**Robot for the brake and accelerator pedals of a test car**

**Who and why**
- An integrator equips test cars for a proving ground. Drivers can't repeat a pedal input closely enough, so a robot works both pedals while a driver stays in the seat.
- The two pedals are never worked at the same time.

**Targets**
- Brake: 600 N held, 750 N briefly; stroke 150 mm; 1,000 mm/s.
- Accelerator: 175 N; stroke 110 mm; 600 mm/s.
- Reports the brake force and how far it has pushed each pedal.
- The driver can always press either pedal further, against no more than 30 N from the robot.
- On a stop, a lost supply or a failed drive, it lets go of both pedals.
- Rigid parts at most 400 mm wide across the car, handles included, and 350 mm above the floor at any stroke.
- At most 18 kg, without the controller.
- Out of the car in two minutes without tools; only its mount stays.

**Fits to**
- Seat frame: two M10 holes a side, 52 mm apart fore and aft (±5 mm), 127 mm above a flat floor, in faces 260 mm apart.
- Pads: 620 mm (±50) ahead of the front seat holes, centres 200 mm (±50) apart, about 200 mm above the floor. Brake pads are 60 to 90 mm high, accelerator pads 30 to 50 mm wide. No drilling of the car.
- A separate controller gives 48, 24 and 5 V.

**Environment**
- Car cabin, −20 to +60 °C, dust and wet shoes.

**Business**
- 60 a year. A premium product: safety and repeatability come before cost.
- The maker is a small precision machine shop. There is no money for moulds or dies, and one fitter builds each unit at a bench.

The designer's answer:

**Getting force and speed to the pads**

1. **Levers and push rods, with the drive back at the seat.** A ball screw of 10 mm lead would have to turn at 6,000 rpm for 1,000 mm/s, and would lie among the driver's feet. Levers leave only the two rods and one lead there.

2. **A brake lever of 199 mm.** It swings 51°, which moves its pin 2 × 199 × sin 25.5° = 171 mm. At 250 mm the peak would need 750 × 0.25 = 188 Nm, more than the 180 Nm of the actuator chosen below. At 150 mm the pin would reach only 1,020 mm/s at 65 rpm, with nothing to spare.

3. **One actuator for both pedals.** They never work together, and the unit is already 357 mm wide over its pin rings. A second motor and reducer wouldn't fit beside it in the remaining 43 mm. Turning forward works the brake; turning back works the accelerator.

4. **A bought hollow-shaft servo with a 100:1 strain wave reducer.** It gives 140 Nm on average, 180 Nm peak and 65 rpm.
   - Brake held: 600 × 0.199 = 119 Nm, or 123 Nm with the return spring.
   - Brake peak: 149 Nm, or 153 Nm with the spring.

**Parting the two pedals**

5. **A roller pushes the brake lever one way only.** The lever turns on its own 80 × 100 × 10 bearing round the drive member. A cam carries the roller at 73 mm radius, where it pushes with 153 / 0.073 = 2.1 kN, so cam and roller are 42CrMo4. When the actuator turns back, the roller leaves the lever on a rubber-sleeved stop, where a torsion spring holds it.

6. **A tooth clutch takes the accelerator along.** It drives a 15 mm shaft back through the actuator's 19 mm bore to a gear pair of 65 and 43 teeth. The pair reverses the motion, so that turning back pushes the pedal forward. It also lifts the speed at the 85 mm lever to 875 mm/s; without its ratio that would be 579 mm/s. A 70 mm lever would load the clutch less, but at the ends of a 110 mm stroke its arm about the shaft would be only √(70² − 55²) = 43 mm, which gives 10.3 rad/s × 43 = 443 mm/s. At 85 mm the load is 175 × 0.085 × 65/43 = 22.5 Nm against the clutch's 24 Nm rated and 35 Nm peak.

7. **Fixed stops for the accelerator lever.** A pin in the large gear runs in a track and allows the lever 87°, or 117 mm at the rod. The track ends short of dead centre, so the car's pedal can push the lever back. Timing dots show how to mesh the gears, and an index pin in the hub lets the lever on at one angle only.

8. **No clutch on the brake.** Tooth clutch torque grows roughly with the cube of diameter. Carrying 153 Nm instead of 35 would take the 54 mm clutch to about 88 mm, and the drive member's bore is 56 mm. The cost of this choice is named in the check.

**Leaving the driver in charge**

9. **Both rods telescope.** The brake rod slides 150 mm on a plunger, the pedal's whole stroke. With a slide of 70 mm, a fast stamp would run into the buffer at its end, with up to about 500 N at 1 m/s. The load cell sits close behind the slide's sleeve, far enough back to leave it room. The accelerator rod slides 125 mm, which covers its lever's 117 mm. A rigid rod would make the foot drag the accelerator drive along.

10. **Length is set outside the slides.** Two studs on the brake rod, each with 35 mm either way, and a collet on the accelerator rod let both rods be set 70 mm longer or shorter. They take nothing from the slides.

**Fitting any car without drilling**

11. **Clamps round the pads.** Square 42CrMo4 bars lie behind the pads, with M5 screws past their edges. They take brake pads of 53 to 101 mm and accelerator pads of 27 to 59 mm. A spherical bearing in the accelerator shoe rocks 8°. At the shortest rod, 485 mm, that allows 485 × sin 8° = 67 mm sideways.

12. **A seat frame that stays in the car.** The unit hangs on two 6 mm ball-lock pins, and two horns on the floor rail steady its foot. Brake thrust above the pins gives about 111 Nm, or 111 / 0.1275 = 870 N on the horns. The horn at the brake end takes 68% of it, 600 N. The pin there takes about 1,100 N, or 39 MPa in shear. With the pins out, the unit lifts 9 mm and comes away forward.

**Frame, sensing and leads**

13. **Aluminium plates.** A 6 mm base and back plate join two 12 mm plates, which stand 58 mm apart round the brake drive. 6061 keeps the unit liftable by one person. The levers are 7075.

14. **Sensors.** A 1 kN load cell sits in the brake rod. The actuator's encoder gives the brake stroke, a ring on the large gear gives the accelerator's, and a proximity switch finds zero.

15. **One harness, wired on the bench.** Motor leads fold into a room in the connector block. A single trunk serves the clutch, switch, load cell and accelerator encoder. The load cell's lead keeps a loop on the floor for the stroke.

16. **Room to shrink.** The acetal liner under the spring has 0.4 mm of play. Over 40 K of cooling it shrinks 92 × 87 × 10⁻⁶ × 40 = 0.32 mm more than the aluminium it sits on.

**Making 60 a year without moulds or dies**

- Clamp bars: sawn from square bar and tapped.
- Plates, gearbox halves, levers, pedal plate and shoe: milled, with rounded pocket corners. The two bearing seats of each gearbox half are cut in one holding.
- Rods, sleeves, shafts and bushes: turned from bar or tube.
- Cover, lids, retainer and seat brackets: laser-cut; the cover is then folded twice.
- Gears: turned, hobbed, and hardened on the teeth.
- Nose over the cover's front window: nylon powder printing, which needs no mould for its hollow wedge.
- Bought: actuator, clutch, bearings, sensors, connectors, rod joints and lock pins.

**Assembly and service**

1. Bolt the actuator to the inner plate; add the support ring, drive member, spring, front pillars and zero switch.
2. Slide on the brake lever behind its rest and turn it forward to wind the spring. Put the stop in behind it, and screw this group to the base.
3. Add the end bracket, connector block and back plate.
4. Build the gearbox aside, dot to dot. Push it on the actuator's pilot, then tighten it.
5. Feed the shaft and clutch through; bolt on the cam.
6. Add the outer plate. Pick the shim for the clutch's anchor disc and tighten that disc last. Close the lid and cover; fit the lever tip, hub and accelerator lever.
7. Pin the unit to the seat frame, pin on the rods and clamp the pads.

For service, the lid opens the clutch's anchorage and the round cover the end of the gear shaft.

**Check against the brief**

- Brake force: peak met by calculation, 153 of 180 Nm. The held force takes 123 of the 140 Nm average, but isn't shown yet: the motor's heating at standstill and +60 °C has to be worked out from its maker's data, and long holds are to be tested.
- Accelerator force: not shown yet. 22.5 of 24 Nm rated leaves 1.5 Nm for friction in the gears and seal, which is to be measured. If that is too little, gears of 64 and 44 teeth on the same centres would need 21.6 Nm and still give about 615 mm/s at the rear stop.
- Strokes: met, 171 and 117 mm.
- Accelerator speed: met by calculation. The rod moves at 875 mm/s where it stands square to the lever. At the rear stop, 44° back, its arm about the lever's shaft is smallest, 85 × cos 43° = 62 mm with the rod's 1° slope, which gives 10.3 rad/s × 62 = 640 mm/s.
- Brake speed: met, 1,350 mm/s at the lever's pin and at least 1,200 mm/s along the rod, at 65 rpm. Full force at full speed is to be tested: 600 N at 1 m/s is 600 W out of 48 × 22 = 1,056 W in.
- Force and stroke reports: met.
- Driver pressing further: met by calculation. The brake slide covers the pedal's whole 150 mm, so a fast stamp doesn't reach its buffer. The foot still sets the sleeve and the pedal plate moving, about 0.9 kg: to reach 1 m/s within 30 mm takes 0.9 × 1² / (2 × 0.03) = 15 N. The accelerator's moving parts, about 0.4 kg, take 7 N. Friction in the slides is to be tested. Only past the slide would the foot draw on the lever, against a spring estimated at 13 to 19 N at the rod, also to be tested.
- Letting go: **missed in one case.** A stop opens the clutch and drives the roller back, and the controller's battery does the same if the supply is lost. The brief promises no such battery, so the buyer must confirm it. If the drive itself fails in mid-stroke, the pedal must turn the reducer backwards. An estimated 240 N can stay on the brake until the rod's pin is pulled. The cam must turn freely on the drive member but for a latch, which current from outside the drive holds shut and a spring opens. Its room has to be worked out, and its opening under 153 Nm tested.
- Width: met as drawn, but not shown where the pads stand 250 mm apart. The unit is 357 mm over its pin rings; the accelerator shoe then reaches further out and makes it about 398 mm, with the middle of the brake pad 9 mm further from the accelerator than its rod. Pads more than 2 mm further to the accelerator's side would take it past 400 mm, so the buyer must be asked where they lie across the seat. The load cell's lead loops further out on the floor.
- Height: met, at most 310 mm.
- Mass: about 14 kg by estimate, to be weighed.
- Removal without tools: **missed in part.** The unit comes off its pins by hand, but the plate and shoe clamped on the pads need a 4 mm key. Their six screws must get wings that fold flat, as knobs would stand under the driver's shoe; whether fingers reach 3 Nm is to be tested. The two minutes are to be tested.
- Seat holes and pads: met. The seat brackets' slots give 7.5 mm either way for the 5 mm asked, and the rods 70 mm for the pads' 50 mm.
- Temperature, dust and wet: to be tested.
- Cost: not costed.

**Open points, not yet in the model that follows**

- Cam latch and folding wings: no release without them.

design.py (build123d, millimetres) builds the pieces and their assembly, and ends with product, the parts list, where each made piece names the folder of its shop programs. Part 1 of 4:

FILE: design.py
"""Combined brake and accelerator robot: one hollow-shaft actuator works both pedals of a test car."""

from cmath import phase, rect
from functools import cache
from math import acos, atan2, copysign, cos, degrees, hypot, pi, radians, sin, sqrt, tan

from build123d import *


# x is forward and y runs across the car to the brake end. A pair (x, h) is a place in the side view,
# measured from the main axis; a name that ends in _Y is a station across the car.

# ---- Materials
ALU, STRONG_ALU, SHEET_ALU = "aluminium 6061-T6", "aluminium 7075-T6", "aluminium 5052-H32"
STAINLESS, ALLOY, FREE_STEEL, ACETAL = "stainless steel 303", "alloy steel 42CrMo4", "free-cutting steel 11SMnPb30", "acetal (POM)"

# ---- Screws and fits
PITCH = {2.5: 0.45, 3: 0.5, 4: 0.7, 5: 0.8, 6: 1, 8: 1.25, 10: 1.5, 12: 1.75}
TAP_DRILL = {2.5: 2.05, 3: 2.5, 4: 3.3, 5: 4.2, 6: 5, 8: 6.8, 10: 8.5, 12: 10.2}
CLEARANCE = {3: 3.4, 4: 4.5, 5: 5.5, 6: 6.6, 8: 9}
CAP_HEAD = {2.5: 4.5, 3: 5.5, 4: 7, 5: 8.5, 6: 10, 8: 13}
COUNTERBORE = {3: 6, 4: 7.5, 5: 9.5}
HEX_KEY = {2.5: 2, 3: 2.5, 4: 3, 5: 4, 6: 5, 8: 6}
SPANNER = {5: 8, 6: 10, 8: 13, 10: 16, 12: 18}
THIN_NUT = {5: 2.7, 6: 3, 8: 4, 10: 5, 12: 6}
SUNK_HEAD = 2.24  # ISO 10642: head diameter over thread diameter
LEAD_IN, BEARING_FIT, SPRING_PIN_FIT = 0.5, 0.01, 0.05
KEY_W, KEY_SEAT, KEY_HUB = 4, 2.5, 1.8  # DIN 6885 A 4 x 4: width, depth in the shaft and in the hub

# ---- Frame
AXIS_Z = 85
WIDTH = 248
BASE_T, BASE_TOP, BASE_FRONT = 6, -69, 62
BACK_T, BACK_X, TOP = 6, -93, 86
BASE_WINDOWS = [(-22, 32, 50, 118), (-40, 40, 160, 200)]
BASE_HOLES = [(x, y) for x in (-70, 54) for y in (9, WIDTH - 9)]
BACK_HOLES = [(y, h) for y in (7, WIDTH - 7) for h in (-48, 26)]
BACK_POCKETS, BACK_POCKET_H, BACK_POCKET_DEPTH = [(46, 128), (158, 200)], (-55, 74), 3
PLATE_T, INNER_Y, OUTER_Y = 12, 138, 208
BOX_Y0, BOX_Y1 = INNER_Y + PLATE_T, OUTER_Y + PLATE_T
BROW, CHIN, TOE, BEND_R = (54, TOP), (89, 45), (BASE_FRONT, BASE_TOP), 6
PLATE_FOOT_X, BRACKET_FOOT_X = (-30, 30), (-70, -25)
PLATE_BACK_H, BRACKET_BACK_H = (-38, 10, 59), (-38, 10, 75)
SPARE_HOLE, SPARE_HOLE_D = (-82, 52), 5.5
PILLAR_D, PILLAR_TAP, PILLARS, STOP = 12, 15, [(69, 44), (50, -57)], (-80, 69)
STOP_D, STOP_BORE, STOP_L = 22, 11, 24
LEAD_SOCKETS, CELL_SOCKET_AT = [(x, -58) for x in (-83, -65, -47)], (-70, -58)  # for the clutch, load cell and zero switch
KEY_HOLE_D = 8  # lets a long key through the inner plate to the gearbox screws
BRACKET_Y, BRACKET_T, BRACKET_TOP, BRACKET_FRONT, BRACKET_TOE, BRACKET_R = 28, 10, 83, -60, 10, 57

# ---- Cover
COVER_T, COVER_GAP = 2.5, 1.2
COVER_SCREWS_TOP, COVER_SCREW_SLOPE, COVER_SCREWS_FRONT = (-80, -19, 40), 27, (14, 60, 108)
SLOT_W, SLOT_BACK, SLOT_END = 20, -74, 44
WINDOW_W, WINDOW = 18, (6, 86)  # the tang passes its edge with 2 mm to spare
NOSE_W, NOSE_WALL, NOSE_ROWS, NOSE_SCREWS = 30, 2.5, [(3, 6), (49, 25), (90, 25)], [(s, w) for s in (36, 80) for w in (-12, 12)]

# ---- Seat frame
SEAT_T, SEAT_GAP = 5, 1
SEAT_OUTLINE = [(-95, -85, 2), (-44, -85, 2), (-44, -72, 10), (-75.5, -16, 25), (-77.5, 87, 12),
                (-200, 87, 12), (-200, 25, 12), (-95, -30, 20)]
SEAT_SLOT, SEAT_RAIL_SLOTS = ((-114, 77), 19, 6.6), [((x, 42), 26, 11) for x in (-122, -174)]
SEAT_PIN, RAIL_SCREW, FLOOR_SCREWS = (-84, 62), (-94.5, 74), [(-88, -65), (-84, -80), (-51, -80)]
FLOOR_RAIL_FRONT, FLOOR_RAIL_T = -43, 9.5  # the unit hangs 0.5 above this rail
HORN_FRONT, HORN_TOP, HORN_W, HORN_PLAY, HORN_LEAD_IN, LIFT = -82, -61, 13, 0.15, 1, 9
TOP_RAIL_X, TOP_RAIL_T, TOP_RAIL_H, TOP_RAIL_NOSE = -109, 6, (65, 85), -90.5
RAIL_EAR_L, RAIL_EAR_H, NOTCH_DEPTH = 7.5, 8, 8.5
RAIL_L = WIDTH + 2 * SEAT_GAP
LUG_Y, LUG_W, LUG_H, LUG_FOOT, LUG_SCREW = 7, 12, 44, 6, 16
LUG_BOSS_D, LUG_BOSS_L = 12, 7.5  # carries the seat pin up to 0.5 from the bracket

# ---- Actuator
CASE_Y, FINS_Y, STEP_Y, SEAM_Y = 30, 70, 105, 122
CASE_D, NECK_D, PILOT_D, OUTPUT_D, HOLLOW_D = 110, 100, 82, 78, 19
CASE_PCD, DRIVE_PCD, RING_SCREWS, CASE_RECESS = 92, 68, 12, (101, 6)
REAR_PILOT_D, REAR_PILOT_L = 28, 6  # centres the gearbox on the actuator
FIN_PITCH, FIN_GAP, FIN_DEPTH, FINS = 5, 2.5, 4, 7
RATIO = 100

# ---- Brake lever. (w, u) is a place on it: w ahead of its centre line, u out along it
LEVER_Y, LEVER_T, LEVER_REST, BRAKE_SWING = 174, 14, 17, 51
LEVER_Y1, LEVER_MID_Y = LEVER_Y + LEVER_T, LEVER_Y + LEVER_T / 2
BIG_BEARING = (80, 100, 10)  # 6816
RING_D, LIP_D, BLADE_W, HEAD_W, SPLIT_U = 120, 95, 25, 32, 147
TONGUE_T, TONGUE_H, FORK_PLAY, TIP_BOLTS = 5, 15, 0.03, [(-24.5, 155.5), (24.5, 155.5)]
BRAKE_PIN, TIP_R = (3, 199), 7.5
RETAINER_T, RETAINER_PCD, RETAINER_SCREWS = 3, 110, 10
TANG_T, TANG_R, TANG_BEND_R, TANG_TOP, TANG_END, TANG_SCREW_U = 4, 90, 5, 127, 77, (120, 103)
ROLLER_D, ROLLER_BORE, ROLLER_L, ROLLER_R, ROLLER_ANGLE, SEAT_R, SEAT_DEPTH = 16, 8.2, 11, 73, 128, 8.5, 1.5
DRIVE_D, DRIVE_BORE, DRIVE_RING_T = 86, 56, 4
CAM_Y, CAM_T, CAM_BORE, CAM_ARM_R, FLAG_R, FLAG_T = LEVER_Y1 + DRIVE_RING_T, 10, 55, 11, 68, 3
SWITCH_R, SWITCH_ANGLE, SWITCH_D, SWITCH_PITCH, SWITCH_L, SWITCH_GAP = 64.5, -10, 5, 0.5, 30, 0.8
BAR_T, BAR_YS, BAR_EYE_R = 8, (162, 197), 9.5
SUPPORT_D, SUPPORT_T, SUPPORT_PCD, SPIGOT_D, SPIGOT_BORE, SPIGOT_L = 118, 2.5, 109, 92, 88, 23
LINER_BORE, LINER_D, LINER_EDGE, BEAD_D, BEAD_L = 92.4, 96, 0.1, 93.2, 2
WIRE, COIL_R, COIL_PITCH, COIL_Y, SPRING_PRELOAD = 3.5, 52.5, 4, 154.8, 120
FIXED_PEG, LEVER_PEG, SPRING_PEG_D, SPRING_PEG_L = (-2, 67), (0, 78), 6, 10
HOOK_R, HOOK_ANGLE, HOOK_TAIL = (WIRE + SPRING_PEG_D) / 2, 135, 3

# ---- Clutch and central shaft
CLUTCH_D, CLUTCH_PCD, CLUTCH_Y0, CLUTCH_Y1 = 48, 39, 168, 213.5
DISC_D, DISC_T, DISC_PCD, LID_D, LID_PCD = 67, 3.5, 58, 84, 76
DISC_HUB_D, DISC_RIM_T, DISC_HOLE, SHIM_T = 50, 1.8, 4, 0.5
DISC_SEAT_Y = CLUTCH_Y1 - SHIM_T
SHAFT_D, SHAFT_END_D, END_TAP = 15, 12, 10.5
SHAFT_KEY, PINION_KEY = (-13, 18), (22.5, 10)  # middle and length on each shaft
SHAFT_FLOAT, KEY_PLAY = 1.5, 0.04  # the clutch locates the central shaft, which slides this far each way on its greased key in the gear
FLANGE_T, FLANGE_HUB_D, FLANGE_L, FLANGE_PILOT, CROSS_PIN = 5, 24, 15, 26, 5

# ---- Accelerator gearbox
MODULE, GEAR_TEETH, PINION_TEETH, BACKLASH = 1.25, 65, 43, 0.1
CENTRES, PINION_ANGLE = MODULE * (GEAR_TEETH + PINION_TEETH) / 2, 120
HOUSING_Y, SPLIT_Y, HOUSING_WALL = -6, 14, 5
HOUSING_R, HOUSING_TOP_R, HOUSING_HEEL = 49, 34, (-38, -19, 30)
GEAR_ROOM_R, PINION_ROOM_R, ENCODER_ROOM, BACK_ROOM_DEPTH = 42.5, 29.2, (-38, -10, 22), 10
GEAR_BEARING, PINION_BEARING, SEAL = (20, 32, 7), (15, 28, 7), (24, 32, 4)  # 6804, 6902 and a lip seal
BEARING_Y, TEETH_Y, TEETH_W = -4, 4, 8
GEAR_FLOAT = 0.15  # at each of the gear's bearings, which locate it in the housing
PINION_FLOAT = 0.2  # behind the lever shaft's rear bearing, so that closing the housing puts no end load on the pair
TIMING_DOT, TIMING_IN = (2, 1), 6  # a dot inside each pitch circle: the gears are meshed dot to dot
STOP_PIN, STOP_PIN_R, TRACK_W, TRACK_BOSS_R = (6, 12), 29, 6.5, 36  # a spring pin in the gear and its track in the housing
CASE_SCREWS, CASE_DOWELS = [(20, 42), (-18, -43.5), (-38, -43), (-50, 27), (1, 61)], [(25, -38.5), (-62, 36)]
DOWEL_D, DOWEL_L, DOWEL_DEPTH, DOWEL_SLOT_L, DOWEL_SLOT_PLAY = 3, 10, 6, 4, 0.02  # the second dowel stands in a slot in the housing's back
GEARBOX_SCREWS = [(-53, -36), (-59, 26)]
COVER_BOSS_D, ROUND_COVER_D, ROUND_COVER_PCD, ROUND_COVER_Y = 76, 70, 62, -12
LEVER_BOSS_D, LEVER_BOSS_Y = 44, -10
WHEEL_BORE, WHEEL_D, WHEEL_W, HEAD_ANGLE, HEAD_SCREWS = 46, 60, 6, 195, [(46, -6), (46, 6)]
ENCODER_LEAD_H, ENCODER_LEAD_Y, GROMMET_D, ENCODER_SOCKET = -14, 19, 5.5, (-78, 52)
HUB_D, HUB_T, HUB_PCD, HUB_ANGLE, HUB_Y = 40, 11, 16, 85, -14
HUB_PILOT, HUB_GAP, HUB_DOWEL = 2, 0.2, (4, 10)
HUB_PILOT_PLAY = 0.1  # the dowel is the hub's one close fit; the pilot leaves room for the scatter of its place
ARM_L, ARM_T, ARM_R, ARM_BOSS, ARM_REST, ARM_HOLE = 85, 10, 24, 7, 42, (32.5, 16)  # the boss keeps a rod that slants inward off the lever at its rear stop
ARM_SWING = (-2, 85)  # between its stops: 117 mm at the rod, ending over 45 degrees short of dead centre
EAR_W, EAR_H, PINCH_W, SLIT = 32, 11, 27.5, 1  # the pinch screw, class 12.9 at 1.8 Nm, holds about 50 Nm
INDEX_PIN, INDEX_PROUD, INDEX_ANGLE, INDEX_Z = (3, 8), 2.5, 88, 3.5  # in the hub's rim: the lever goes on at one angle only
INDEX_NOTCH = (3.2, 5.5)  # width and depth in the lever's back

# ---- Connector block. r is out from the main axis and t across the block
BLOCK_TILT, BLOCK_R0, BLOCK_R1, BLOCK_HALF, BLOCK_Y1, BLOCK_SKEW, BLOCK_EDGE = -8, 52, 87, 34, 72, 20, 1.5
BLOCK_RIDGE_Y = 44  # from here the front falls away, square to the sockets' face
SOCKET_R, SOCKET_Y, SOCKET_T, SOCKET_BORE, SOCKET_IN = 71, 30.5, 18, 21, 9
SOCKET_D, SOCKET_REAR_D, SOCKET_FLANGE, SOCKET_HOLES, BAYONET_TURN = 22.2, 20.6, 28.6, 23, 60  # MIL-DTL-26482, shell 14
POWER_D, POWER_REAR_D, POWER_FLANGE, POWER_HOLES = 23, 20, 28, 22.6  # M23 servo power connector
ROOM_Y, ROOM_SIZE, ROOM_CORNER, BORE_DEPTH = 54, (18, 60, 25), 5, 22  # the wiring room: both sockets' bores open fully into it
OUTLET_R, OUTLET_D = 62, 10
MOTOR_SOCKET, MOTOR_PLUG_IN, MOTOR_PLUG_OUT, POLE_PITCH = (22, 18, 8), 6, 6, 3.5
MOTOR_PLUG, FEEDBACK_PLUG = (4, 8, 15), (-6, 6, 10)  # middle across the block, width and height
BLOCK_SCREW_Y, BLOCK_SCREW_T, SLANT_SCREW_Y, SLANT_SCREW_T, SLANT = 67.5, 12, 41, 27, 30
BLOCK_GRIP, SLANT_GRIP = 22, 7

# ---- Rods. A name that ends in _S is a station along a rod, from the centre of its rod end
PIN_D, BUSH_BORE, BUSH_HEAD, BUSH_NOSE = 6, 6.05, (13, 3), (9, 1)  # the head's hexagon and height, and its cone under the ball
BUSH_D, BUSH_PITCH, BUSH_L = 10, 1, 13  # the bush is screwed right through its lever
HANDLE_L, RING_HOLE, PIN_RING_R, RING_WIRE, CATCH_D = 22, 7, 9, 1.3, 2
EYE_D, EYE_W, BALL_D, BALL_W, EYE_L, EYE_TILT, RACE_D = 20, 6.75, 12.7, 9, 30, 13, 15.5  # ISO 12240-4 K, M6
SLIDE_D, SLIDE_BUSH_D, SLIDE_BUSH_L, PLUNGER_D, PLUNGER_BUSH_D, PLUNGER_BUSH_L = 12, 14, 15, 15, 17, 12  # ISO 3547 wrapped bushes
SLIDE_FIT = 0.03  # what runs in them is f7, this much under size; pressed in, their bores are as much over
BRAKE_ROD_L, BRAKE_ROD_SLOPE = 527, -8
STUD_D, SLEEVE_D, SLEEVE_L, FRONT_SLEEVE_L, REAR_SLEEVE_S, FRONT_SLEEVE_S = 12, 22, 114, 194, 84, 256
FLATS, FLATS_L, WITNESS_D, WITNESS_IN, VENT_D, VENT_IN = 20, 11, 2, 23, 4, 34
CELL_D, CELL_L, CELL_S, CELL_THREAD, CELL_STUD, CELL_LEAD, CELL_BOOT = 46, 36, 206, 10, 17, 38, 26
STUD_IN, STUD_THREAD, STUD_TAP, SLEEVE_BORE = 60, 102, 25, 19  # each stud screws 35 mm in or out from here
SLEEVE_THREAD, SLEEVE_PLUG_L, SLEEVE_PLUG_T = 20, 13, 2
SLEEVE_HEAD_L, SLEEVE_HEAD_FLATS = 9, 8
SLEEVE_HEAD_IN, PLUNGER_BORE, PLUNGER_TAP, PLUNGER_SLOT = 9, 13, 15, (3, 2)
BRAKE_SLIDE, PLUNGER_PROUD, PLUNGER_HEAD, BUFFER = 150, 0.5, (18.8, 4), (14.5, 17.5, 8)
JOINT_L, JOINT_STAND, JOINT_TILT, FRONT_STUD_END, INNER_ROD_END = 26, 24, 34, 17, 20
ACCEL_ROD_L, ACCEL_ROD_SLOPE, ACCEL_SLIDE = 555, 1.1, 125
ROD_D, TUBE_D, TUBE_S, TUBE_END_T = 10, 19, 37, 2
TUBE_L, TUBE_LIP, TUBE_BORE, TUBE_SEAT, TUBE_END_L = 143, 13, 15, 15.5, 10
GUIDE_D, GUIDE_L = 17, 32  # the tube runs on inside the grips
SLIDE_S, SLIDE_L, SLIDE_BORE, SLIDE_STOP_L = 48, 175, 10.3, 5
GRIP_D, BODY_S, BODY_L, NUT_S, NUT_L, NUT_NOSE = 26, 146, 36, 186, 55, 7
COLLET_THREAD, COLLET_S, COLLET_D, COLLET_BORE, COLLET_TIP, COLLET_L = 22, 226, 11.5, 9.92, 10.5, 8
COLLET_TAPER, SEAT_CONE = 2, (11.7, 2.4)  # lengths of 14 degree cones, which let go when the nut is undone
INNER_ROD_S, ROD_MARK = 120, (44, 46, 9.6)  # the inner rod can be set 70 mm in or out; a groove shows when it is out far enough
CLEVIS_L, CLEVIS_W, CLEVIS_GAP, CLEVIS_PIN = 48, 16, 8.2, 8  # DIN 71752 G8 x 32
LEAF_T, LEAF_RIVET = 0.6, 5

# ---- Pedal fittings
PEDAL_W, PEDAL_H, PEDAL_T, PEDAL_LEAN, PEDAL_POCKET_DEPTH = 98, 136, 20, 11, 14
CORNER_POCKET, SIDE_POCKET = ((23, 46.5), (41, 35)), ((35, 0), (17, 46))
PEDAL_SLOTS, PEDAL_SLOT = (13, 24, 35), (31, 5.5)
PEDAL_HOLES, STUD_HOLES = [(x, y) for x in (-16, 0, 16) for y in (2, 18)], [(-9, -16), (9, -16)]
STUD_TILT, STUD_SEAT_D, STUD_SINK = 14, 14, 2  # the ball stud leans up, so that the stroke takes it through the middle of its swing
CLAMP_L, CLAMP_W, CLAMP_T, CLAMP_X, PAD_H, PAD_T = 122, 10, 10, PEDAL_SLOTS[1], 100, 18
CLAMP_HOLES = (37, 45, 53)  # for pads of 53 to 101 high
SHOE_W, SHOE_H, SHOE_T, SHOE_STAND, SHOE_HOLES = 78, 30, 8, 32, (24, 32)  # for pads of 27 to 59 wide
SWIVEL_D, SWIVEL_W, SWIVEL_BALL_D, SWIVEL_BALL_W = 16, 5, 13, 8  # ISO 12240-1 E, spherical plain bearing GE 8 C
SWIVEL_SEAT = SWIVEL_D - 0.03  # P7: the press alone holds the bearing in the shoe's eye
SHOE_EYE_R, SWIVEL_TILT = 11, 8  # the eye rocks this far in the clevis: 77 mm sideways at the rod's end

# ---- The car's pedals. A pivot is a place (up, out) from the fitting on its pedal
ACCEL_PAD_W, ACCEL_PAD_T, ACCEL_LEAN = 40, 12, 12
PAD_STUDS, PAD_STUD_D = [(55, y) for y in (-25.5, -8.5, 8.5, 25.5)], 9
BRAKE_PIVOT, ACCEL_PIVOT = (330, -60), (-190, -6)

# ---- Cables
CELL_CABLE_D, BOOT_D, COUPLING_D = 4, 6.5, 9
PHASE_D, LOOM_D, TRUNK_D, TRUNK_Y = 2.4, 2.6, 6.5, 90
CLIP_T, CLIP_W, CLIP_REACH, TRUNK_CLIP_X, LEAD_CLIP_R = 0.8, 8, 4.5, (38, -27), 62
PANEL_T, PANEL_THREAD, PANEL_THREAD_L, PANEL_BODY, PANEL_RECESS = 3, 8, 14, (10, 10), 13  # M8 x 1 connectors
PLUG_START, PLUG_END, PLUG_H, PLUG_REACH = 5, 30, 20, 18
PHASE_LOOP, FEEDBACK_LOOP = (19, 7.5), (-18, 9.75)  # middle across the connector block, and radius, of each slack loop
ENCODER_PLUG_L = 79


# ---- Geometry
def polar(r, angle):
    return r * cos(radians(angle)), r * sin(radians(angle))


def spun(point, angle):
    return polar(hypot(*point), degrees(atan2(point[1], point[0])) + angle)


def circle_of(pcd, count, start=0):
    return [polar(pcd / 2, start + 360 * k / count) for k in range(count)]


def across(y, x=0, h=0, turn=0):
    """A side-view frame at station y, whose z points to the accelerator end."""
    return Pos(x, y, AXIS_Z + h) * Rot(90, 0, 0) * Rot(0, 0, turn)


def along(y, x=0, h=0, turn=0):
    """The same with z toward the brake end; x turns as in the side view."""
    return across(y, x, h, turn) * Rot(180, 0, 0)


def facing(point, way):
    return Plane(point, z_dir=way).location


def above(points, z):
    return [Pos(x, y, z) for x, y in points]


def below(points, z=0):
    return [Pos(x, y, z) * Rot(180, 0, 0) for x, y in points]


def on_edge(a, b, s, z=0):
    """A frame s along the outline's edge from a to b, clockwise: x runs along the edge and z out of it."""
    way = (Vector(b) - Vector(a)).normalized()
    return Plane(Vector(a) + way * s + Vector(0, 0, z), way, (-way.Y, way.X, 0)).location


def outline(*corners):
    """A face from corners (x, y) or (x, y, radius)."""
    points, runs = [Vector(c[:2]) for c in corners], []
    for k, (corner, p) in enumerate(zip(corners, points)):
        a, b = (points[k - 1] - p).normalized(), (points[(k + 1) % len(points)] - p).normalized()
        r, half = (corner[2] if len(corner) > 2 else 0), radians(a.get_angle(b)) / 2
        runs.append([p + a * r / tan(half), p + (a + b).normalized() * (r / sin(half) - r), p + b * r / tan(half)] if r else [p])
    arcs = [Edge.make_three_point_arc(*run) for run in runs if len(run) == 3]
    lines = [Edge.make_line(runs[k - 1][-1], run[0]) for k, run in enumerate(runs) if (runs[k - 1][-1] - run[0]).length > 1e-6]
    face = Face(Wire(arcs + lines))
    return face if face.normal_at().Z > 0 else -face


def wrap(*circles):
    """The face inside a band drawn tight round circles (x, y, radius), given anticlockwise."""
    pairs = zip(circles, circles[1:] + circles[:1])
    normals = [degrees(atan2(b[1] - a[1], b[0] - a[0]) - acos((a[2] - b[2]) / hypot(b[0] - a[0], b[1] - a[1]))) for a, b in pairs]
    runs = []
    for k, (x, y, r) in enumerate(circles):
        sweep = (normals[k] - normals[k - 1]) % 360
        runs.append([Vector(x, y) + Vector(polar(r, normals[k - 1] + sweep * f)) for f in (0, 0.5, 1)])
    return Face(Wire([e for k, run in enumerate(runs) for e in (Edge.make_line(runs[k - 1][2], run[0]), Edge.make_three_point_arc(*run))]))


def half_section(*corners):
    """A section to revolve about Z, from corners (diameter, z) or (diameter, z, chamfer)."""
    points, ring = [Vector(c[0] / 2, 0, c[1]) for c in corners], []
    for k, (corner, p) in enumerate(zip(corners, points)):
        beside = (points[k - 1], points[(k + 1) % len(points)])
        ring += [p + (q - p).normalized() * corner[2] for q in beside] if len(corner) > 2 else [p]
    return Face(Wire.make_polygon(ring))


def ring_section(bore, outside, z0, z1, edge=0):
    corners = [(bore, z0), (outside, z0), (outside, z1), (bore, z1)]
    return half_section(*[(*c, edge) if edge and c[0] else c for c in corners])


def nearest(sketch, *points):
    return [sketch.vertices().sort_by_distance((*p, 0))[0] for p in points]


def gear_outline(teeth):
    """Involute teeth of 20 degrees, the first one on +x."""
    pitch_r = MODULE * teeth / 2
    base_r, root_r, tip_r = pitch_r * cos(radians(20)), pitch_r - 1.25 * MODULE, pitch_r + MODULE
    involute = lambda r: tan(acos(base_r / r)) - acos(base_r / r)
    half = lambda r: degrees((pi * MODULE / 2 - BACKLASH) / (2 * pitch_r) + involute(pitch_r) - involute(r))
    edges = []
    for k in range(teeth):
        mid = 360 * k / teeth
        up = [polar(r, mid - half(r)) for r in (root_r, pitch_r, tip_r)]
        down = [polar(r, mid + half(r)) for r in (tip_r, pitch_r, root_r)]
        edges += [Edge.make_three_point_arc(*up), Edge.make_line(up[2], down[0]), Edge.make_three_point_arc(*down),
                  Edge.make_line(down[2], polar(root_r, mid + 360 / teeth - half(root_r)))]
    return Face(Wire(edges))


# ---- Holes, each at frames whose z points out of the metal
def drilled(places, d, depth):
    with Locations(*places):
        Cylinder(d / 2, depth, align=(Align.CENTER, Align.CENTER, Align.MAX), mode=Mode.SUBTRACT)


def tapped(places, size, depth, blind=True):
    drilled(places, size, depth)
    if blind:
        drilled(places, TAP_DRILL[size], depth + 2 * PITCH[size])


def dowelled(places, d, depth):
    drilled(places, d, depth)
    drilled(places, d - 0.2, depth + 1.5)


def countersunk(places, size, depth):
    with Locations(*places):
        CounterSinkHole(CLEARANCE[size] / 2, SUNK_HEAD * size / 2, depth, 90)


def counterbored(places, size, sink, depth):
    drilled(places, COUNTERBORE[size], sink)
    drilled(places, CLEARANCE[size], depth)


def seat(place, d, depth):
    """A bore with a lead-in."""
    revolve(place * half_section((0, 0), (d + 2 * LEAD_IN, 0), (d, -LEAD_IN), (d, -depth), (0, -depth)),
            Axis.Z.located(place), mode=Mode.SUBTRACT)


def keyseat(d, z, length):
    with BuildSketch(Plane.YZ.offset(d / 2 - KEY_SEAT), mode=Mode.PRIVATE) as slot:
        with Locations((0, z)):
            SlotOverall(length, KEY_W, rotation=90)
    extrude(slot.sketch, KEY_SEAT, dir=(1, 0, 0), mode=Mode.SUBTRACT)


def keyway(d, z0, z1, play=0):
    with Locations((0, 0, z0)):
        Box(d / 2 + KEY_HUB, KEY_W + play, z1 - z0, align=(Align.MIN, Align.CENTER, Align.MIN), mode=Mode.SUBTRACT)


def hexagon(flats, z0, z1, mode=Mode.ADD, place=Location()):
    corners = [(*p, z0) for p in circle_of(flats / cos(pi / 6), 6)]
    extrude(place * Face(Wire.make_polygon(corners)), z1 - z0, dir=place.z_axis.direction, mode=mode)


def spanner_flats(across, bar, z, length):
    """Two flats that face along y, on the end at z."""
    with Locations((0, 0, z)), GridLocations(0, across + bar, 1, 2):
        Box(bar, bar, 2 * length, mode=Mode.SUBTRACT)


def panel_holes(places):
    """For M8 connectors that are mounted from behind."""
    drilled(places, PANEL_RECESS, PLATE_T - PANEL_T)
    drilled(places, PANEL_THREAD + 0.2, PLATE_T)


def block(x0, x1, y0, y1, z0, z1, r=0, mode=Mode.ADD):
    extrude(Pos(0, 0, z0) * outline((x0, y0, r), (x1, y0, r), (x1, y1, r), (x0, y1, r)), z1 - z0, dir=(0, 0, 1), mode=mode)


# ---- Places that follow from the sizes
PINION = polar(CENTRES, PINION_ANGLE)
ROLLER = polar(ROLLER_R, ROLLER_ANGLE)
SWITCH_AT = polar(SWITCH_R, SWITCH_ANGLE)
UPRIGHTS = [(BRACKET_Y + BRACKET_T / 2, BRACKET_FOOT_X, BRACKET_BACK_H), *[(y + PLATE_T / 2, PLATE_FOOT_X, PLATE_BACK_H) for y in (INNER_Y, OUTER_Y)]]
BASE_SCREWS = below([(x, y) for y, xs, _ in UPRIGHTS for x in xs])
BACK_SCREWS = below([(y, h) for y, _, hs in UPRIGHTS for h in hs])
LUG_YS = (LUG_Y, WIDTH - LUG_Y - LUG_W)
LUG_SCREWS = [(y + LUG_W / 2, SEAT_PIN[1] + side * LUG_SCREW) for y in LUG_YS for side in (-1, 1)]
SEAT_SCREWS = [RAIL_SCREW, *FLOOR_SCREWS]
RAIL_EAR = (RAIL_SCREW[1] - RAIL_EAR_H / 2, RAIL_SCREW[1] + RAIL_EAR_H / 2)
DISC_SCREWS = circle_of(DISC_PCD, 6, 30)
SUPPORT_SCREWS = circle_of(SUPPORT_PCD, 4, 45)
COVER_W, SLOT_Z = BOX_Y1 - INNER_Y, BOX_Y1 - LEVER_MID_Y
NOSE_PLACE = on_edge(CHIN, TOE, 0, SLOT_Z) * Pos(0, 0, COVER_T)
TANG_SCREWS = [facing((BLADE_W, u, LEVER_T / 2), (1, 0, 0)) for u in TANG_SCREW_U]
BAR_SCREWS = [Pos(*p) * facing((*polar(BAR_EYE_R, SWITCH_ANGLE), BAR_T / 2), (*polar(1, SWITCH_ANGLE), 0)) for p in PILLARS]
DOWEL_LINE = degrees(atan2(CASE_DOWELS[1][1] - CASE_DOWELS[0][1], CASE_DOWELS[1][0] - CASE_DOWELS[0][0]))
HEAD_HOLES = [spun(p, HEAD_ANGLE) for p in HEAD_SCREWS]
SOCKET_SCREWS, POWER_SCREWS = ([(a * pitch / 2, b * pitch / 2) for a in (-1, 1) for b in (-1, 1)] for pitch in (SOCKET_HOLES, POWER_HOLES))
POWER_PINS, CLUTCH_PINS = ([polar(6, a) for a in angles] for angles in ((130, 65, 0, 295), (170, 197, 224, 251)))
SIGNAL_PINS, ENCODER_PINS = [(0, 0), *circle_of(7, 6), *circle_of(14, 12)], [*circle_of(5, 3), *circle_of(13, 9)]
SOCKETS = [Pos(SOCKET_R, side * SOCKET_T, BLOCK_Y1 - SOCKET_Y) * Rot(0, BLOCK_SKEW, 0) for side in (1, -1)]
FLANGE_SCREWS = [s * Pos(*p) for s, points in zip(SOCKETS, (SOCKET_SCREWS, POWER_SCREWS)) for p in points]
BLOCK_SCREWS = [facing((BLOCK_R0, side * BLOCK_SCREW_T, BLOCK_Y1 - BLOCK_SCREW_Y), (1, 0, 0)) for side in (1, -1)]
SLANT_SCREWS = [facing((BLOCK_R0, side * SLANT_SCREW_T, BLOCK_Y1 - SLANT_SCREW_Y), (*polar(1, side * SLANT), 0)) for side in (1, -1)]
LEAD_HOLE = facing((HOUSING_HEEL[0] - HOUSING_HEEL[2], ENCODER_LEAD_H, BRACKET_Y - ENCODER_LEAD_Y), (-1, 0, 0))
CASE_HOLES = circle_of(CASE_PCD, RING_SCREWS, BLOCK_TILT)
CASE_BLOCK_HOLES = [Pos(0, 0, BLOCK_Y1) * Rot(180, 0, 0) * p for p in BLOCK_SCREWS + SLANT_SCREWS]
LOOM_ANGLE = degrees(atan2(LEAD_SOCKETS[0][1], LEAD_SOCKETS[0][0]))
LOOM_CLIPS = [(x, TRUNK_Y - CLIP_REACH - TRUNK_D / 2) for x in TRUNK_CLIP_X]
LEAD_CLIP = spun((LEAD_CLIP_R, -CLIP_REACH - LOOM_D / 2), LOOM_ANGLE)
BARREL_L = SLEEVE_L - SLEEVE_PLUG_T
FRONT_BARREL_L = FRONT_SLEEVE_L - SLEEVE_HEAD_L
PLUNGER_L = FRONT_BARREL_L - SLEEVE_HEAD_IN + PLUNGER_PROUD
PLUNGER_ROOM = SLEEVE_HEAD_IN + PLUNGER_HEAD[1] + BUFFER[2] + BRAKE_SLIDE
FRONT_NUT_S = FRONT_SLEEVE_S + PLUNGER_PROUD + FRONT_SLEEVE_L
SLIDE_ROOM = SLIDE_S + SLIDE_STOP_L + ACCEL_SLIDE - TUBE_S
BODY_END, NUT_FLOOR = COLLET_S - BODY_S + SEAT_CONE[1], COLLET_S + COLLET_L - NUT_S - SEAT_CONE[1]
NUT_TAP = NUT_FLOOR - 2
STUD_SEATS = [Pos(x, y, PEDAL_T - STUD_SINK) * Rot(-STUD_TILT, 0, 0) for x, y in STUD_HOLES]
GEAR_RATIO = GEAR_TEETH / PINION_TEETH
SHAFT_SWING = (-ARM_SWING[1] / GEAR_RATIO, -ARM_SWING[0] / GEAR_RATIO)
GEAR_END_Y = SPLIT_Y + GEAR_BEARING[2]
SHOULDER_Y = BEARING_Y + GEAR_BEARING[2]
SHAFT_Y = GEAR_END_Y + SHAFT_FLOAT
INDEX_HOLE = facing((*polar(HUB_D / 2, INDEX_ANGLE), INDEX_Z), (*polar(1, INDEX_ANGLE), 0))
TANG_CENTRE = (BLADE_W + TANG_T + TANG_BEND_R, sqrt((TANG_R + TANG_T + TANG_BEND_R) ** 2 + TANG_T ** 2 - (BLADE_W + TANG_T + TANG_BEND_R) ** 2))
TANG_BEND = degrees(atan2(TANG_CENTRE[1], TANG_CENTRE[0]) - atan2(TANG_T, TANG_R + TANG_T + TANG_BEND_R))
TANG_ROLL = TANG_BEND - (90 - TANG_END)


def cover_screws(z, lift=0):
    """Along the top, slope and front of an end plate."""
    places = [on_edge((BACK_X, TOP), BROW, x - BACK_X, z) for x in COVER_SCREWS_TOP] + [on_edge(BROW, CHIN, COVER_SCREW_SLOPE, z)]
    return [p * Pos(0, 0, lift) for p in places + [on_edge(CHIN, TOE, s, z) for s in COVER_SCREWS_FRONT]]


def spring_leg(peg):
    """Length of a tangent leg up to the peg that it bears on, and the angle from the coil's end to that peg."""
    offset = COIL_R + HOOK_R
    return sqrt(hypot(*peg) ** 2 - offset ** 2), degrees(acos(offset / hypot(*peg)))


def spring_hook(end, way, leg):
    """For a leg that leaves the coil's end that way: the start, middle and end of its hook, and the wire's tip."""
    out = Vector(end.X, end.Y).normalized()
    bend = [end + way * (leg + HOOK_R * sin(radians(a))) + out * HOOK_R * (1 - cos(radians(a))) for a in (0, HOOK_ANGLE / 2, HOOK_ANGLE)]
    return [*bend, bend[2] + (way * cos(radians(HOOK_ANGLE)) + out * sin(radians(HOOK_ANGLE))) * HOOK_TAIL]


COIL_START = degrees(atan2(FIXED_PEG[1], FIXED_PEG[0])) - spring_leg(FIXED_PEG)[1]
COIL_ANGLE = 4 * 360 + COIL_START - (90 + LEVER_REST + spring_leg(LEVER_PEG)[1])
SPRING_LEGS = [spring_leg(peg)[0] for peg in (FIXED_PEG, LEVER_PEG)]
COIL_WAYS = [Vector(polar(1, a)) for a in (-90, COIL_ANGLE + 90)]
COIL_ENDS = [Vector(*polar(COIL_R, a), COIL_PITCH * a / 360) for a in (0, COIL_ANGLE)]
SPRING_HOOKS = [spring_hook(*leg) for leg in zip(COIL_ENDS, COIL_WAYS, SPRING_LEGS)]
SPRING_TIPS = [hook[-1] for hook in SPRING_HOOKS]


# ---- Frame
def make_base_plate():
    """Its notched rear corners drop over the horns of the floor rail."""
    with BuildPart() as part:
        block(BACK_X - BACK_T, BASE_FRONT, 0, WIDTH, 0, BASE_T, 3)
        for y in (0, WIDTH):
            block(BACK_X - 3 * BACK_T, HORN_FRONT, y - HORN_W - 5, y + HORN_W + 5, 0, BASE_T, 5.5, Mode.SUBTRACT)
        for window in BASE_WINDOWS:
            block(*window, 0, BASE_T, 8, Mode.SUBTRACT)
        countersunk(BASE_SCREWS, 6, BASE_T)
        countersunk(above(BASE_HOLES, BASE_T), 5, BASE_T)
        tapped(above(LOOM_CLIPS, BASE_T), 3, BASE_T, blind=False)
    return part.part


def make_back_plate():
    """x across the car, y up, the pocketed face forward."""
    with BuildPart() as part:
        block(0, WIDTH, BASE_TOP, TOP, 0, BACK_T)
        for y in (0, WIDTH):
            block(y - NOTCH_DEPTH, y + NOTCH_DEPTH, RAIL_EAR[0] - LIFT - 1, RAIL_EAR[1] + 1, 0, BACK_T, 2, Mode.SUBTRACT)
        for pocket in BACK_POCKETS:
            block(*pocket, *BACK_POCKET_H, BACK_T - BACK_POCKET_DEPTH, BACK_T, 6, Mode.SUBTRACT)
        countersunk(BACK_SCREWS, 6, BACK_T)
        drilled(above(BACK_HOLES, BACK_T), CLEARANCE[6], BACK_T)
        tapped(above(LUG_SCREWS, BACK_T), 5, BACK_T, blind=False)
    return part.part


def upright_threads(foot_xs, back_hs, thickness):
    tapped([facing((x, BASE_TOP, thickness / 2), (0, -1, 0)) for x in foot_xs], 6, 12)
    tapped([facing((BACK_X, h, thickness / 2), (-1, 0, 0)) for h in back_hs], 6, 12)


def end_plate():
    extrude(outline((BACK_X, BASE_TOP), TOE, (*CHIN, BEND_R), (*BROW, BEND_R), (BACK_X, TOP)), PLATE_T)
    upright_threads(PLATE_FOOT_X, PLATE_BACK_H, PLATE_T)
    tapped(cover_screws(PLATE_T / 2), 3, 6.5)


def make_inner_plate():
    with BuildPart() as part:
        end_plate()
        seat(Pos(0, 0, PLATE_T), PILOT_D, PLATE_T)
        seat(Rot(180, 0, 0), *CASE_RECESS)
        drilled(below(circle_of(CASE_PCD, RING_SCREWS), CASE_RECESS[1]), CLEARANCE[4], PLATE_T)
        countersunk(above([*PILLARS, STOP], PLATE_T), 8, PLATE_T)
        tapped(below(SUPPORT_SCREWS), 3, 6.5)
        tapped(below([FIXED_PEG]), 5, PLATE_T, blind=False)
        drilled(below(GEARBOX_SCREWS), KEY_HOLE_D, PLATE_T)
        drilled(below([SPARE_HOLE]), SPARE_HOLE_D, PLATE_T)
        panel_holes(below(LEAD_SOCKETS))
    return part.part


def make_outer_plate():
    with BuildPart() as part:
        end_plate()
        drilled(below([(0, 0)]), LID_D + 0.5, COVER_T)
        drilled(below([(0, 0)]), DISC_D + 1, BOX_Y1 - DISC_SEAT_Y)
        seat(Pos(0, 0, PLATE_T), CLUTCH_D + 1, PLATE_T)
        countersunk(below([*PILLARS, STOP]), 8, PLATE_T)
        tapped(below(DISC_SCREWS, BOX_Y1 - DISC_SEAT_Y), 3, PLATE_T, blind=False)
        tapped(below(circle_of(LID_PCD, 3, 90), COVER_T), 3, 6.5)
        panel_holes(above([CELL_SOCKET_AT], PLATE_T))
        tapped(above([LEAD_CLIP], PLATE_T), 3, 6.5)
    return part.part


def make_end_bracket():
    with BuildPart() as part:
        with BuildSketch() as side:
            add(outline((BACK_X, BASE_TOP), (BRACKET_TOE, BASE_TOP), (BRACKET_TOE, -BRACKET_R + 1), (0, 0),
                        (-BRACKET_R + 12, 36), (BRACKET_FRONT, 45, 10), (BRACKET_FRONT, BRACKET_TOP, 10), (BACK_X, BRACKET_TOP)))
            Circle(BRACKET_R, mode=Mode.SUBTRACT)
            fillet(nearest(side, (BRACKET_TOE, -BRACKET_R), (-BRACKET_R + 12, 36)), 3)
        extrude(amount=BRACKET_T)
        upright_threads(BRACKET_FOOT_X, BRACKET_BACK_H, BRACKET_T)
        drilled(below(GEARBOX_SCREWS), CLEARANCE[6], BRACKET_T)
        drilled(below([ENCODER_SOCKET]), SOCKET_BORE, BRACKET_T)
        tapped([Pos(*ENCODER_SOCKET) * p for p in below(SOCKET_SCREWS)], 3, BRACKET_T, blind=False)
    return part.part


def make_pillar():
    length = OUTER_Y - BOX_Y0
    with BuildPart() as part:
        revolve(ring_section(0, PILLAR_D, 0, length, LEAD_IN), Axis.Z)
        tapped([Rot(180, 0, 0), Pos(0, 0, length)], 8, PILLAR_TAP)
    return part.part


def make_stop_sleeve():
    with BuildPart() as part:
        revolve(ring_section(STOP_BORE, STOP_D, 0, STOP_L), Axis.Z)
    return part.part


def make_sensor_bar():
    """Slides on the two front pillars; the zero switch screws into the inner of the two bars."""
    with BuildPart() as part:
        with BuildSketch() as side:
            with Locations(*PILLARS):
                Circle(BAR_EYE_R)
            top, foot = (spun(p, -SWITCH_ANGLE) for p in PILLARS)
            add(Rot(0, 0, SWITCH_ANGLE) * outline(top, (SWITCH_R - 6, top[1] - 20, 20), (SWITCH_R - 6, foot[1]),
                                                  (SWITCH_R + 3, foot[1]), (SWITCH_R + 5, foot[1] + 20, 20), (SWITCH_R + 5, top[1] - 20, 20), (top[0] + 8, top[1])))
            fillet(side.vertices().filter_by(lambda v: any(abs(hypot(v.X - x, v.Y - h) - BAR_EYE_R) < 1e-3 and 0 < (h - v.Y) * h for x, h in PILLARS)), 4)
        extrude(amount=BAR_T)
        for place in above(PILLARS, BAR_T):
            seat(place, PILLAR_D + 0.1, BAR_T)
        tapped(above([SWITCH_AT], BAR_T), SWITCH_D, BAR_T, blind=False)
        tapped(BAR_SCREWS, 4, BAR_EYE_R - 4, blind=False)
    return part.part


def make_cover():
    front = on_edge(CHIN, TOE, hypot(CHIN[0] - TOE[0], CHIN[1] - TOE[1]) - COVER_GAP)
    faces = [on_edge((BACK_X, TOP), BROW, 0), on_edge(BROW, CHIN, 0), on_edge(CHIN, TOE, 0)]
    out = [f.z_axis.direction for f in faces]
    mitre = [Vector(p) + (a + b) * COVER_T / (1 + a.dot(b)) for p, a, b in zip((BROW, CHIN), out, out[1:])]
    end, lip = front.position, (front * Pos(0, 0, COVER_T)).position
    with BuildPart() as part:
        extrude(outline((BACK_X, TOP), (*BROW, BEND_R), (*CHIN, BEND_R), (end.X, end.Y), (lip.X, lip.Y),
                        *[(p.X, p.Y, BEND_R + COVER_T) for p in mitre[::-1]], (BACK_X, TOP + COVER_T)), COVER_W)
        slot_end = on_edge(BROW, CHIN, SLOT_END)
        inside, outside = ((slot_end * Pos(0, 0, d)).position for d in (-10, 10))
        extrude(Pos(0, 0, SLOT_Z - SLOT_W / 2) * outline((SLOT_BACK, TOP + 15), (SLOT_BACK, inside.Y), (inside.X, inside.Y), (outside.X, outside.Y), (outside.X, TOP + 15)),
                SLOT_W, mode=Mode.SUBTRACT)
        extrude(NOSE_PLACE * outline(*[(s, w * WINDOW_W / 2, 2) for s, w in zip((*WINDOW, *WINDOW[::-1]), (-1, -1, 1, 1))]), -COVER_T - 1, mode=Mode.SUBTRACT)
        drilled([NOSE_PLACE * Pos(*p) for p in NOSE_SCREWS], 3.2, COVER_T)
        countersunk([p for z in (PLATE_T / 2, COVER_W - PLATE_T / 2) for p in cover_screws(z, COVER_T)], 3, COVER_T)
    return part.part


def make_nose():
    """Shields the tang where it runs out through the front of the cover."""
    (s0, h0), (s1, h1), (s2, h2) = NOSE_ROWS
    with BuildPart() as part:
        extrude(Plane.XZ * outline((s0, 0), (s2, 0), (s2, h2, 1), (s1, h1, 2), (s0, h0, 1)), NOSE_W / 2, both=True)
        extrude(Plane.XZ * outline((s0 + NOSE_WALL, 0), (s2 - NOSE_WALL, 0), (s2 - NOSE_WALL, h2 - NOSE_WALL), (s1, h1 - NOSE_WALL), (s0 + NOSE_WALL, h0 - 1.5)),
                WINDOW_W / 2, both=True, mode=Mode.SUBTRACT)
        drilled(below(NOSE_SCREWS), 2.3, 9)
    return part.part


def round_plate(d, pcd):
    with BuildPart() as part:
        with BuildSketch():
            Circle(d / 2)
        extrude(amount=COVER_T)
        countersunk(above(circle_of(pcd, 3, 90), COVER_T), 3, COVER_T)
    return part.part


def make_lid():
    return round_plate(LID_D, LID_PCD)


def make_round_cover():
    return round_plate(ROUND_COVER_D, ROUND_COVER_PCD)


# ---- Seat frame
def make_seat_bracket():
    with BuildPart() as part:
        with BuildSketch():
            add(outline(*SEAT_OUTLINE))
            for centre, length, width in (SEAT_SLOT, *SEAT_RAIL_SLOTS):
                with Locations(centre):
                    SlotOverall(length, width, mode=Mode.SUBTRACT)
        extrude(amount=SEAT_T)
        countersunk(above(SEAT_SCREWS, SEAT_T), 4, SEAT_T)
        drilled(above([SEAT_PIN], SEAT_T), PIN_D + 0.1, SEAT_T)
    return part.part


def make_far_seat_bracket():
    near = make_seat_bracket()
    with BuildPart() as part:
        add(near)
        mirror(about=Plane.XZ, mode=Mode.REPLACE)
    return part.part


def make_floor_rail():
    """The horn at each end stands between the back plate and the notch in the base plate, and takes the brake's thrust.
    With its two pins out, the unit lifts off the horns and comes away forward."""
    rear = BACK_X + HORN_PLAY
    with BuildPart() as part:
        block(rear, FLOOR_RAIL_FRONT, -AXIS_Z, FLOOR_RAIL_T - AXIS_Z, 0, RAIL_L)
        for z in (0, RAIL_L - HORN_W):
            block(rear, HORN_FRONT - HORN_PLAY, -AXIS_Z, HORN_TOP, z, z + HORN_W)
        chamfer(part.edges().group_by(Axis.Y)[-1], HORN_LEAD_IN)
        tapped(below(FLOOR_SCREWS) + above(FLOOR_SCREWS, RAIL_L), 4, 9)
    return part.part


def make_top_rail():
    """x across the car, y up; its two ears lie in the notches of the back plate."""
    with BuildPart() as part:
        block(0, RAIL_L, *TOP_RAIL_H, 0, TOP_RAIL_T)
        for x in (0, RAIL_L - RAIL_EAR_L):
            block(x, x + RAIL_EAR_L, *RAIL_EAR, TOP_RAIL_T, TOP_RAIL_NOSE - TOP_RAIL_X)
        tapped([facing((x, RAIL_SCREW[1], RAIL_SCREW[0] - TOP_RAIL_X), (way, 0, 0)) for x, way in ((0, -1), (RAIL_L, 1))], 4, RAIL_EAR_L, blind=False)
    return part.part


def make_lug():
    reach = SEAT_PIN[0] - BACK_X
    with BuildPart() as part:
        extrude(outline((0, -LUG_H / 2), (LUG_FOOT, -LUG_H / 2), (LUG_FOOT, -7, 3), (reach + 7, -7, 5),
                        (reach + 7, 7, 5), (LUG_FOOT, 7, 3), (LUG_FOOT, LUG_H / 2), (0, LUG_H / 2)), LUG_W)
        with BuildSketch(Plane.XY.offset(LUG_W)):
            with Locations((reach, 0)):
                Circle(LUG_BOSS_D / 2)
        extrude(amount=LUG_BOSS_L)
        seat(Pos(reach, 0, LUG_W + LUG_BOSS_L), PIN_D + 0.1, LUG_W + LUG_BOSS_L)
        drilled([facing((LUG_FOOT, side * LUG_SCREW, LUG_W / 2), (1, 0, 0)) for side in (-1, 1)], CLEARANCE[5], LUG_FOOT)
    return part.part

# ---- Brake drive
def make_support_ring():
    with BuildPart() as part:
        revolve(half_section((SPIGOT_BORE, -1.5, 0.3), (CASE_RECESS[0] - 0.06, -1.5, LEAD_IN), (CASE_RECESS[0] - 0.06, 0), (SUPPORT_D, 0, 0.3), (SUPPORT_D, SUPPORT_T, 0.3),
                             (SPIGOT_D, SUPPORT_T), (SPIGOT_D, SPIGOT_L - BEAD_L), (BEAD_D, SPIGOT_L - BEAD_L), (BEAD_D, SPIGOT_L - 1.2), (SPIGOT_D, SPIGOT_L), (SPIGOT_BORE, SPIGOT_L, 0.3)), Axis.Z)
        countersunk(above(SUPPORT_SCREWS, SUPPORT_T), 3, SUPPORT_T)
    return part.part


def make_spring_liner():
    """Snaps over the bead of the support ring, and has room there to shrink in the cold."""
    with BuildPart() as part:
        revolve(ring_section(LINER_BORE, LINER_D, 0, SPIGOT_L - SUPPORT_T - BEAD_L - 0.3, LINER_EDGE), Axis.Z)
    return part.part


def make_return_spring():
    """Each leg is hooked round its peg, under the peg's head."""
    with BuildPart() as part:
        with BuildLine() as wire:
            Helix(COIL_PITCH, COIL_ENDS[1].Z, COIL_R)
            for end, (*bend, tip) in zip(COIL_ENDS, SPRING_HOOKS):
                Line(end, bend[0])
                ThreePointArc(*bend)
                Line(bend[-1], tip)
        with BuildSketch(Plane(SPRING_TIPS[0], z_dir=SPRING_HOOKS[0][2] - SPRING_TIPS[0])):
            Circle(WIRE / 2)
        sweep(path=wire.line)
    return part.part


def make_drive_member():
    length = LEVER_Y1 - BOX_Y0
    bore, _, width = BIG_BEARING
    with BuildPart() as part:
        revolve(half_section((DRIVE_BORE, 0, LEAD_IN), (DRIVE_D, 0, LEAD_IN), (DRIVE_D, length - width, 0.3), (bore + BEARING_FIT, length - width),
                             (bore + BEARING_FIT, length, LEAD_IN), (DRIVE_BORE, length, LEAD_IN)), Axis.Z)
        counterbored(above(circle_of(DRIVE_PCD, RING_SCREWS, 15), length), 4, 5, length)
        tapped(above(circle_of(DRIVE_PCD, RING_SCREWS), length), 5, 13)
    return part.part


def make_brake_lever():
    """z = 0 is the face that takes the retainer. The roller lies in a hollow a little wider than itself, and doesn't slide there."""
    heel = spun(STOP, -LEVER_REST)[0] + STOP_D / 2
    rise = ROLLER_D / 2 - SEAT_DEPTH
    root = spun((50, -rise), ROLLER_ANGLE)
    corner = (heel, root[1] + (heel - root[0]) * tan(radians(ROLLER_ANGLE)))
    with BuildPart() as part:
        with BuildSketch() as side:
            Circle(RING_D / 2)
            add(outline((BLADE_W, 0), (BLADE_W, SPLIT_U - 9, 8), (HEAD_W, SPLIT_U - 5), (HEAD_W, SPLIT_U + TONGUE_H), (-HEAD_W, SPLIT_U + TONGUE_H),
                        (-HEAD_W, SPLIT_U - 5), (-BLADE_W, SPLIT_U - 10, 8), (heel, 98, 20), (*corner, 3), root))
            fillet(nearest(side, (BLADE_W, 54), spun((RING_D / 2, -rise), ROLLER_ANGLE)), 5)
            with Locations(spun((ROLLER_R, SEAT_R - ROLLER_D / 2), ROLLER_ANGLE)):
                Circle(SEAT_R, mode=Mode.SUBTRACT)
        extrude(amount=LEVER_T)
        for z in (0, (LEVER_T + TONGUE_T) / 2):
            block(-HEAD_W, HEAD_W, SPLIT_U, SPLIT_U + TONGUE_H, z, z + (LEVER_T - TONGUE_T) / 2, mode=Mode.SUBTRACT)
        seat(Rot(180, 0, 0), BIG_BEARING[1], BIG_BEARING[2])
        drilled(below([(0, 0)]), LIP_D, LEVER_T)
        tapped(below(circle_of(RETAINER_PCD, RETAINER_SCREWS)), 3, 8)
        tapped(above([LEVER_PEG], LEVER_T), 5, LEVER_T, blind=False)
        drilled(above(TIP_BOLTS, LEVER_T), 6.1, LEVER_T)
        tapped(TANG_SCREWS, 4, 9.5)
    return part.part


def make_lever_tip():
    (w, u), shoulder = BRAKE_PIN, SPLIT_U + 19
    with BuildPart() as part:
        extrude(outline((-HEAD_W, SPLIT_U), (HEAD_W, SPLIT_U), (HEAD_W, shoulder, 6), (w + TIP_R, shoulder + 1, 5), (w + TIP_R, u + TIP_R, TIP_R),
                        (w - TIP_R, u + TIP_R, TIP_R), (w - TIP_R, u - 7, 8), (-13, u - 17, 12), (-14, shoulder + 1, 5), (-HEAD_W, shoulder, 6)), LEVER_T)
        block(-HEAD_W, HEAD_W, SPLIT_U, SPLIT_U + TONGUE_H + 0.3, (LEVER_T - TONGUE_T) / 2 - FORK_PLAY, (LEVER_T + TONGUE_T) / 2 + FORK_PLAY, mode=Mode.SUBTRACT)
        drilled(above(TIP_BOLTS, LEVER_T), 6.1, LEVER_T)
        seat(Pos(w, u, LEVER_T), BUSH_D, LEVER_T)
    return part.part


def make_retainer():
    with BuildPart() as part:
        revolve(ring_section(LIP_D, RING_D, 0, RETAINER_T), Axis.Z)
        countersunk(above(circle_of(RETAINER_PCD, RETAINER_SCREWS), RETAINER_T), 3, RETAINER_T)
    return part.part


def make_tang():
    """Closes the cover's slot ahead of the brake lever."""
    with BuildPart() as part:
        with BuildSketch():
            with BuildLine():
                leg = Line((BLADE_W + TANG_T / 2, TANG_TOP), (BLADE_W + TANG_T / 2, TANG_CENTRE[1]))
                knee = CenterArc(TANG_CENTRE, TANG_BEND_R + TANG_T / 2, 180, TANG_BEND)
                bow = CenterArc((0, 0), TANG_R + TANG_T / 2, TANG_BEND, -TANG_ROLL)
                Line(knee @ 1, bow @ 0)
            trace(line_width=TANG_T)
        extrude(amount=LEVER_T, dir=(0, 0, 1))
        countersunk([p * Pos(0, 0, TANG_T) for p in TANG_SCREWS], 4, TANG_T)
    return part.part


def make_cam():
    """z = CAM_T lies on the drive ring; the flag's radial edge passes the zero switch."""
    edge = SWITCH_ANGLE - LEVER_REST
    with BuildPart() as part:
        body = wrap((0, 0, DRIVE_D / 2), (*ROLLER, CAM_ARM_R))
        extrude(body, CAM_T)
        with BuildSketch(Plane.XY.offset(CAM_T - FLAG_T)) as flag:
            Circle(FLAG_R)
            add(outline((0, 0), *[polar(2 * FLAG_R, a) for a in (edge, (edge + ROLLER_ANGLE) / 2, ROLLER_ANGLE)]), mode=Mode.INTERSECT)
            add(body)
            fillet(nearest(flag, polar(DRIVE_D / 2, edge), polar(FLAG_R, ROLLER_ANGLE - 12)), 6)
        extrude(amount=FLAG_T)
        seat(Pos(0, 0, CAM_T), CAM_BORE, CAM_T)
        counterbored(below(circle_of(DRIVE_PCD, RING_SCREWS)), 5, 5.5, CAM_T)
        tapped(below([ROLLER]), 8, CAM_T, blind=False)
    return part.part


def make_roller():
    with BuildPart() as part:
        revolve(ring_section(ROLLER_BORE, ROLLER_D, 0, ROLLER_L, LEAD_IN), Axis.Z)
    return part.part


def make_anchor_disc():
    """Centred by the clutch's field. Its rim floats 0.5 each way on wide holes until its screws are tightened, last of all."""
    with BuildPart() as part:
        revolve(half_section((0, 0), (DISC_D, 0, 0.3), (DISC_D, DISC_RIM_T, 0.3), (DISC_HUB_D, DISC_RIM_T), (DISC_HUB_D, DISC_T, 0.3), (0, DISC_T)), Axis.Z)
        drilled(above(DISC_SCREWS, DISC_RIM_T), DISC_HOLE, DISC_RIM_T)
        countersunk(above(circle_of(CLUTCH_PCD, 6), DISC_T), 4, DISC_T)
    return part.part


def make_disc_shim():
    """Picked from 0.1 to 0.9 thick to fill the measured gap under the anchor disc, so that the field's bearing takes no end load."""
    with BuildPart() as part:
        with BuildSketch():
            Circle(DISC_D / 2)
            Circle(DISC_HUB_D / 2, mode=Mode.SUBTRACT)
            with Locations(*DISC_SCREWS):
                Circle(DISC_HOLE / 2, mode=Mode.SUBTRACT)
        extrude(amount=SHIM_T)
    return part.part


# ---- Accelerator drive
def make_central_shaft():
    """z = 0 is the shoulder, which stands clear of the gear: only torque passes between the two."""
    length, end = CLUTCH_Y0 - SHAFT_Y, BEARING_Y - SHAFT_Y
    with BuildPart() as part:
        revolve(half_section((0, end), (SHAFT_END_D - 0.03, end, LEAD_IN), (SHAFT_END_D - 0.03, 0), (SHAFT_D - 0.02, 0, 0.3), (SHAFT_D - 0.02, length, LEAD_IN), (0, length)), Axis.Z)
        keyseat(SHAFT_END_D, *SHAFT_KEY)
        drilled([facing((SHAFT_D / 2, 0, length - FLANGE_L + CROSS_PIN), (1, 0, 0))], CROSS_PIN, SHAFT_D)
    return part.part


def make_shaft_flange():
    with BuildPart() as part:
        revolve(half_section((SHAFT_D, 0, LEAD_IN), (FLANGE_HUB_D, 0, LEAD_IN), (FLANGE_HUB_D, FLANGE_L - FLANGE_T), (CLUTCH_D, FLANGE_L - FLANGE_T, 0.3), (CLUTCH_D, FLANGE_L, 0.3),
                             (FLANGE_PILOT - 0.04, FLANGE_L), (FLANGE_PILOT - 0.04, FLANGE_L + 1.5, LEAD_IN), (SHAFT_D, FLANGE_L + 1.5, 0.3)), Axis.Z)
        drilled(above(circle_of(CLUTCH_PCD, 6, 30), FLANGE_L), CLEARANCE[4], FLANGE_T)
        drilled([facing((FLANGE_HUB_D / 2, 0, CROSS_PIN), (1, 0, 0))], CROSS_PIN, FLANGE_HUB_D)
    return part.part


def housing_outline():
    return wrap((0, 0, HOUSING_R), (*PINION, HOUSING_TOP_R), HOUSING_HEEL)


def gear_room():
    return wrap((0, 0, GEAR_ROOM_R), ENCODER_ROOM)


def stop_track():
    """The middle line of the track whose two ends stop the gear's pin."""
    short = degrees((TRACK_W - STOP_PIN[0] - SPRING_PIN_FIT) / 2 / STOP_PIN_R)
    first, last = SHAFT_SWING[0] + short, SHAFT_SWING[1] - short
    return Edge.make_three_point_arc(*[polar(-STOP_PIN_R, PINION_ANGLE - turn) for turn in (first, (first + last) / 2, last)])
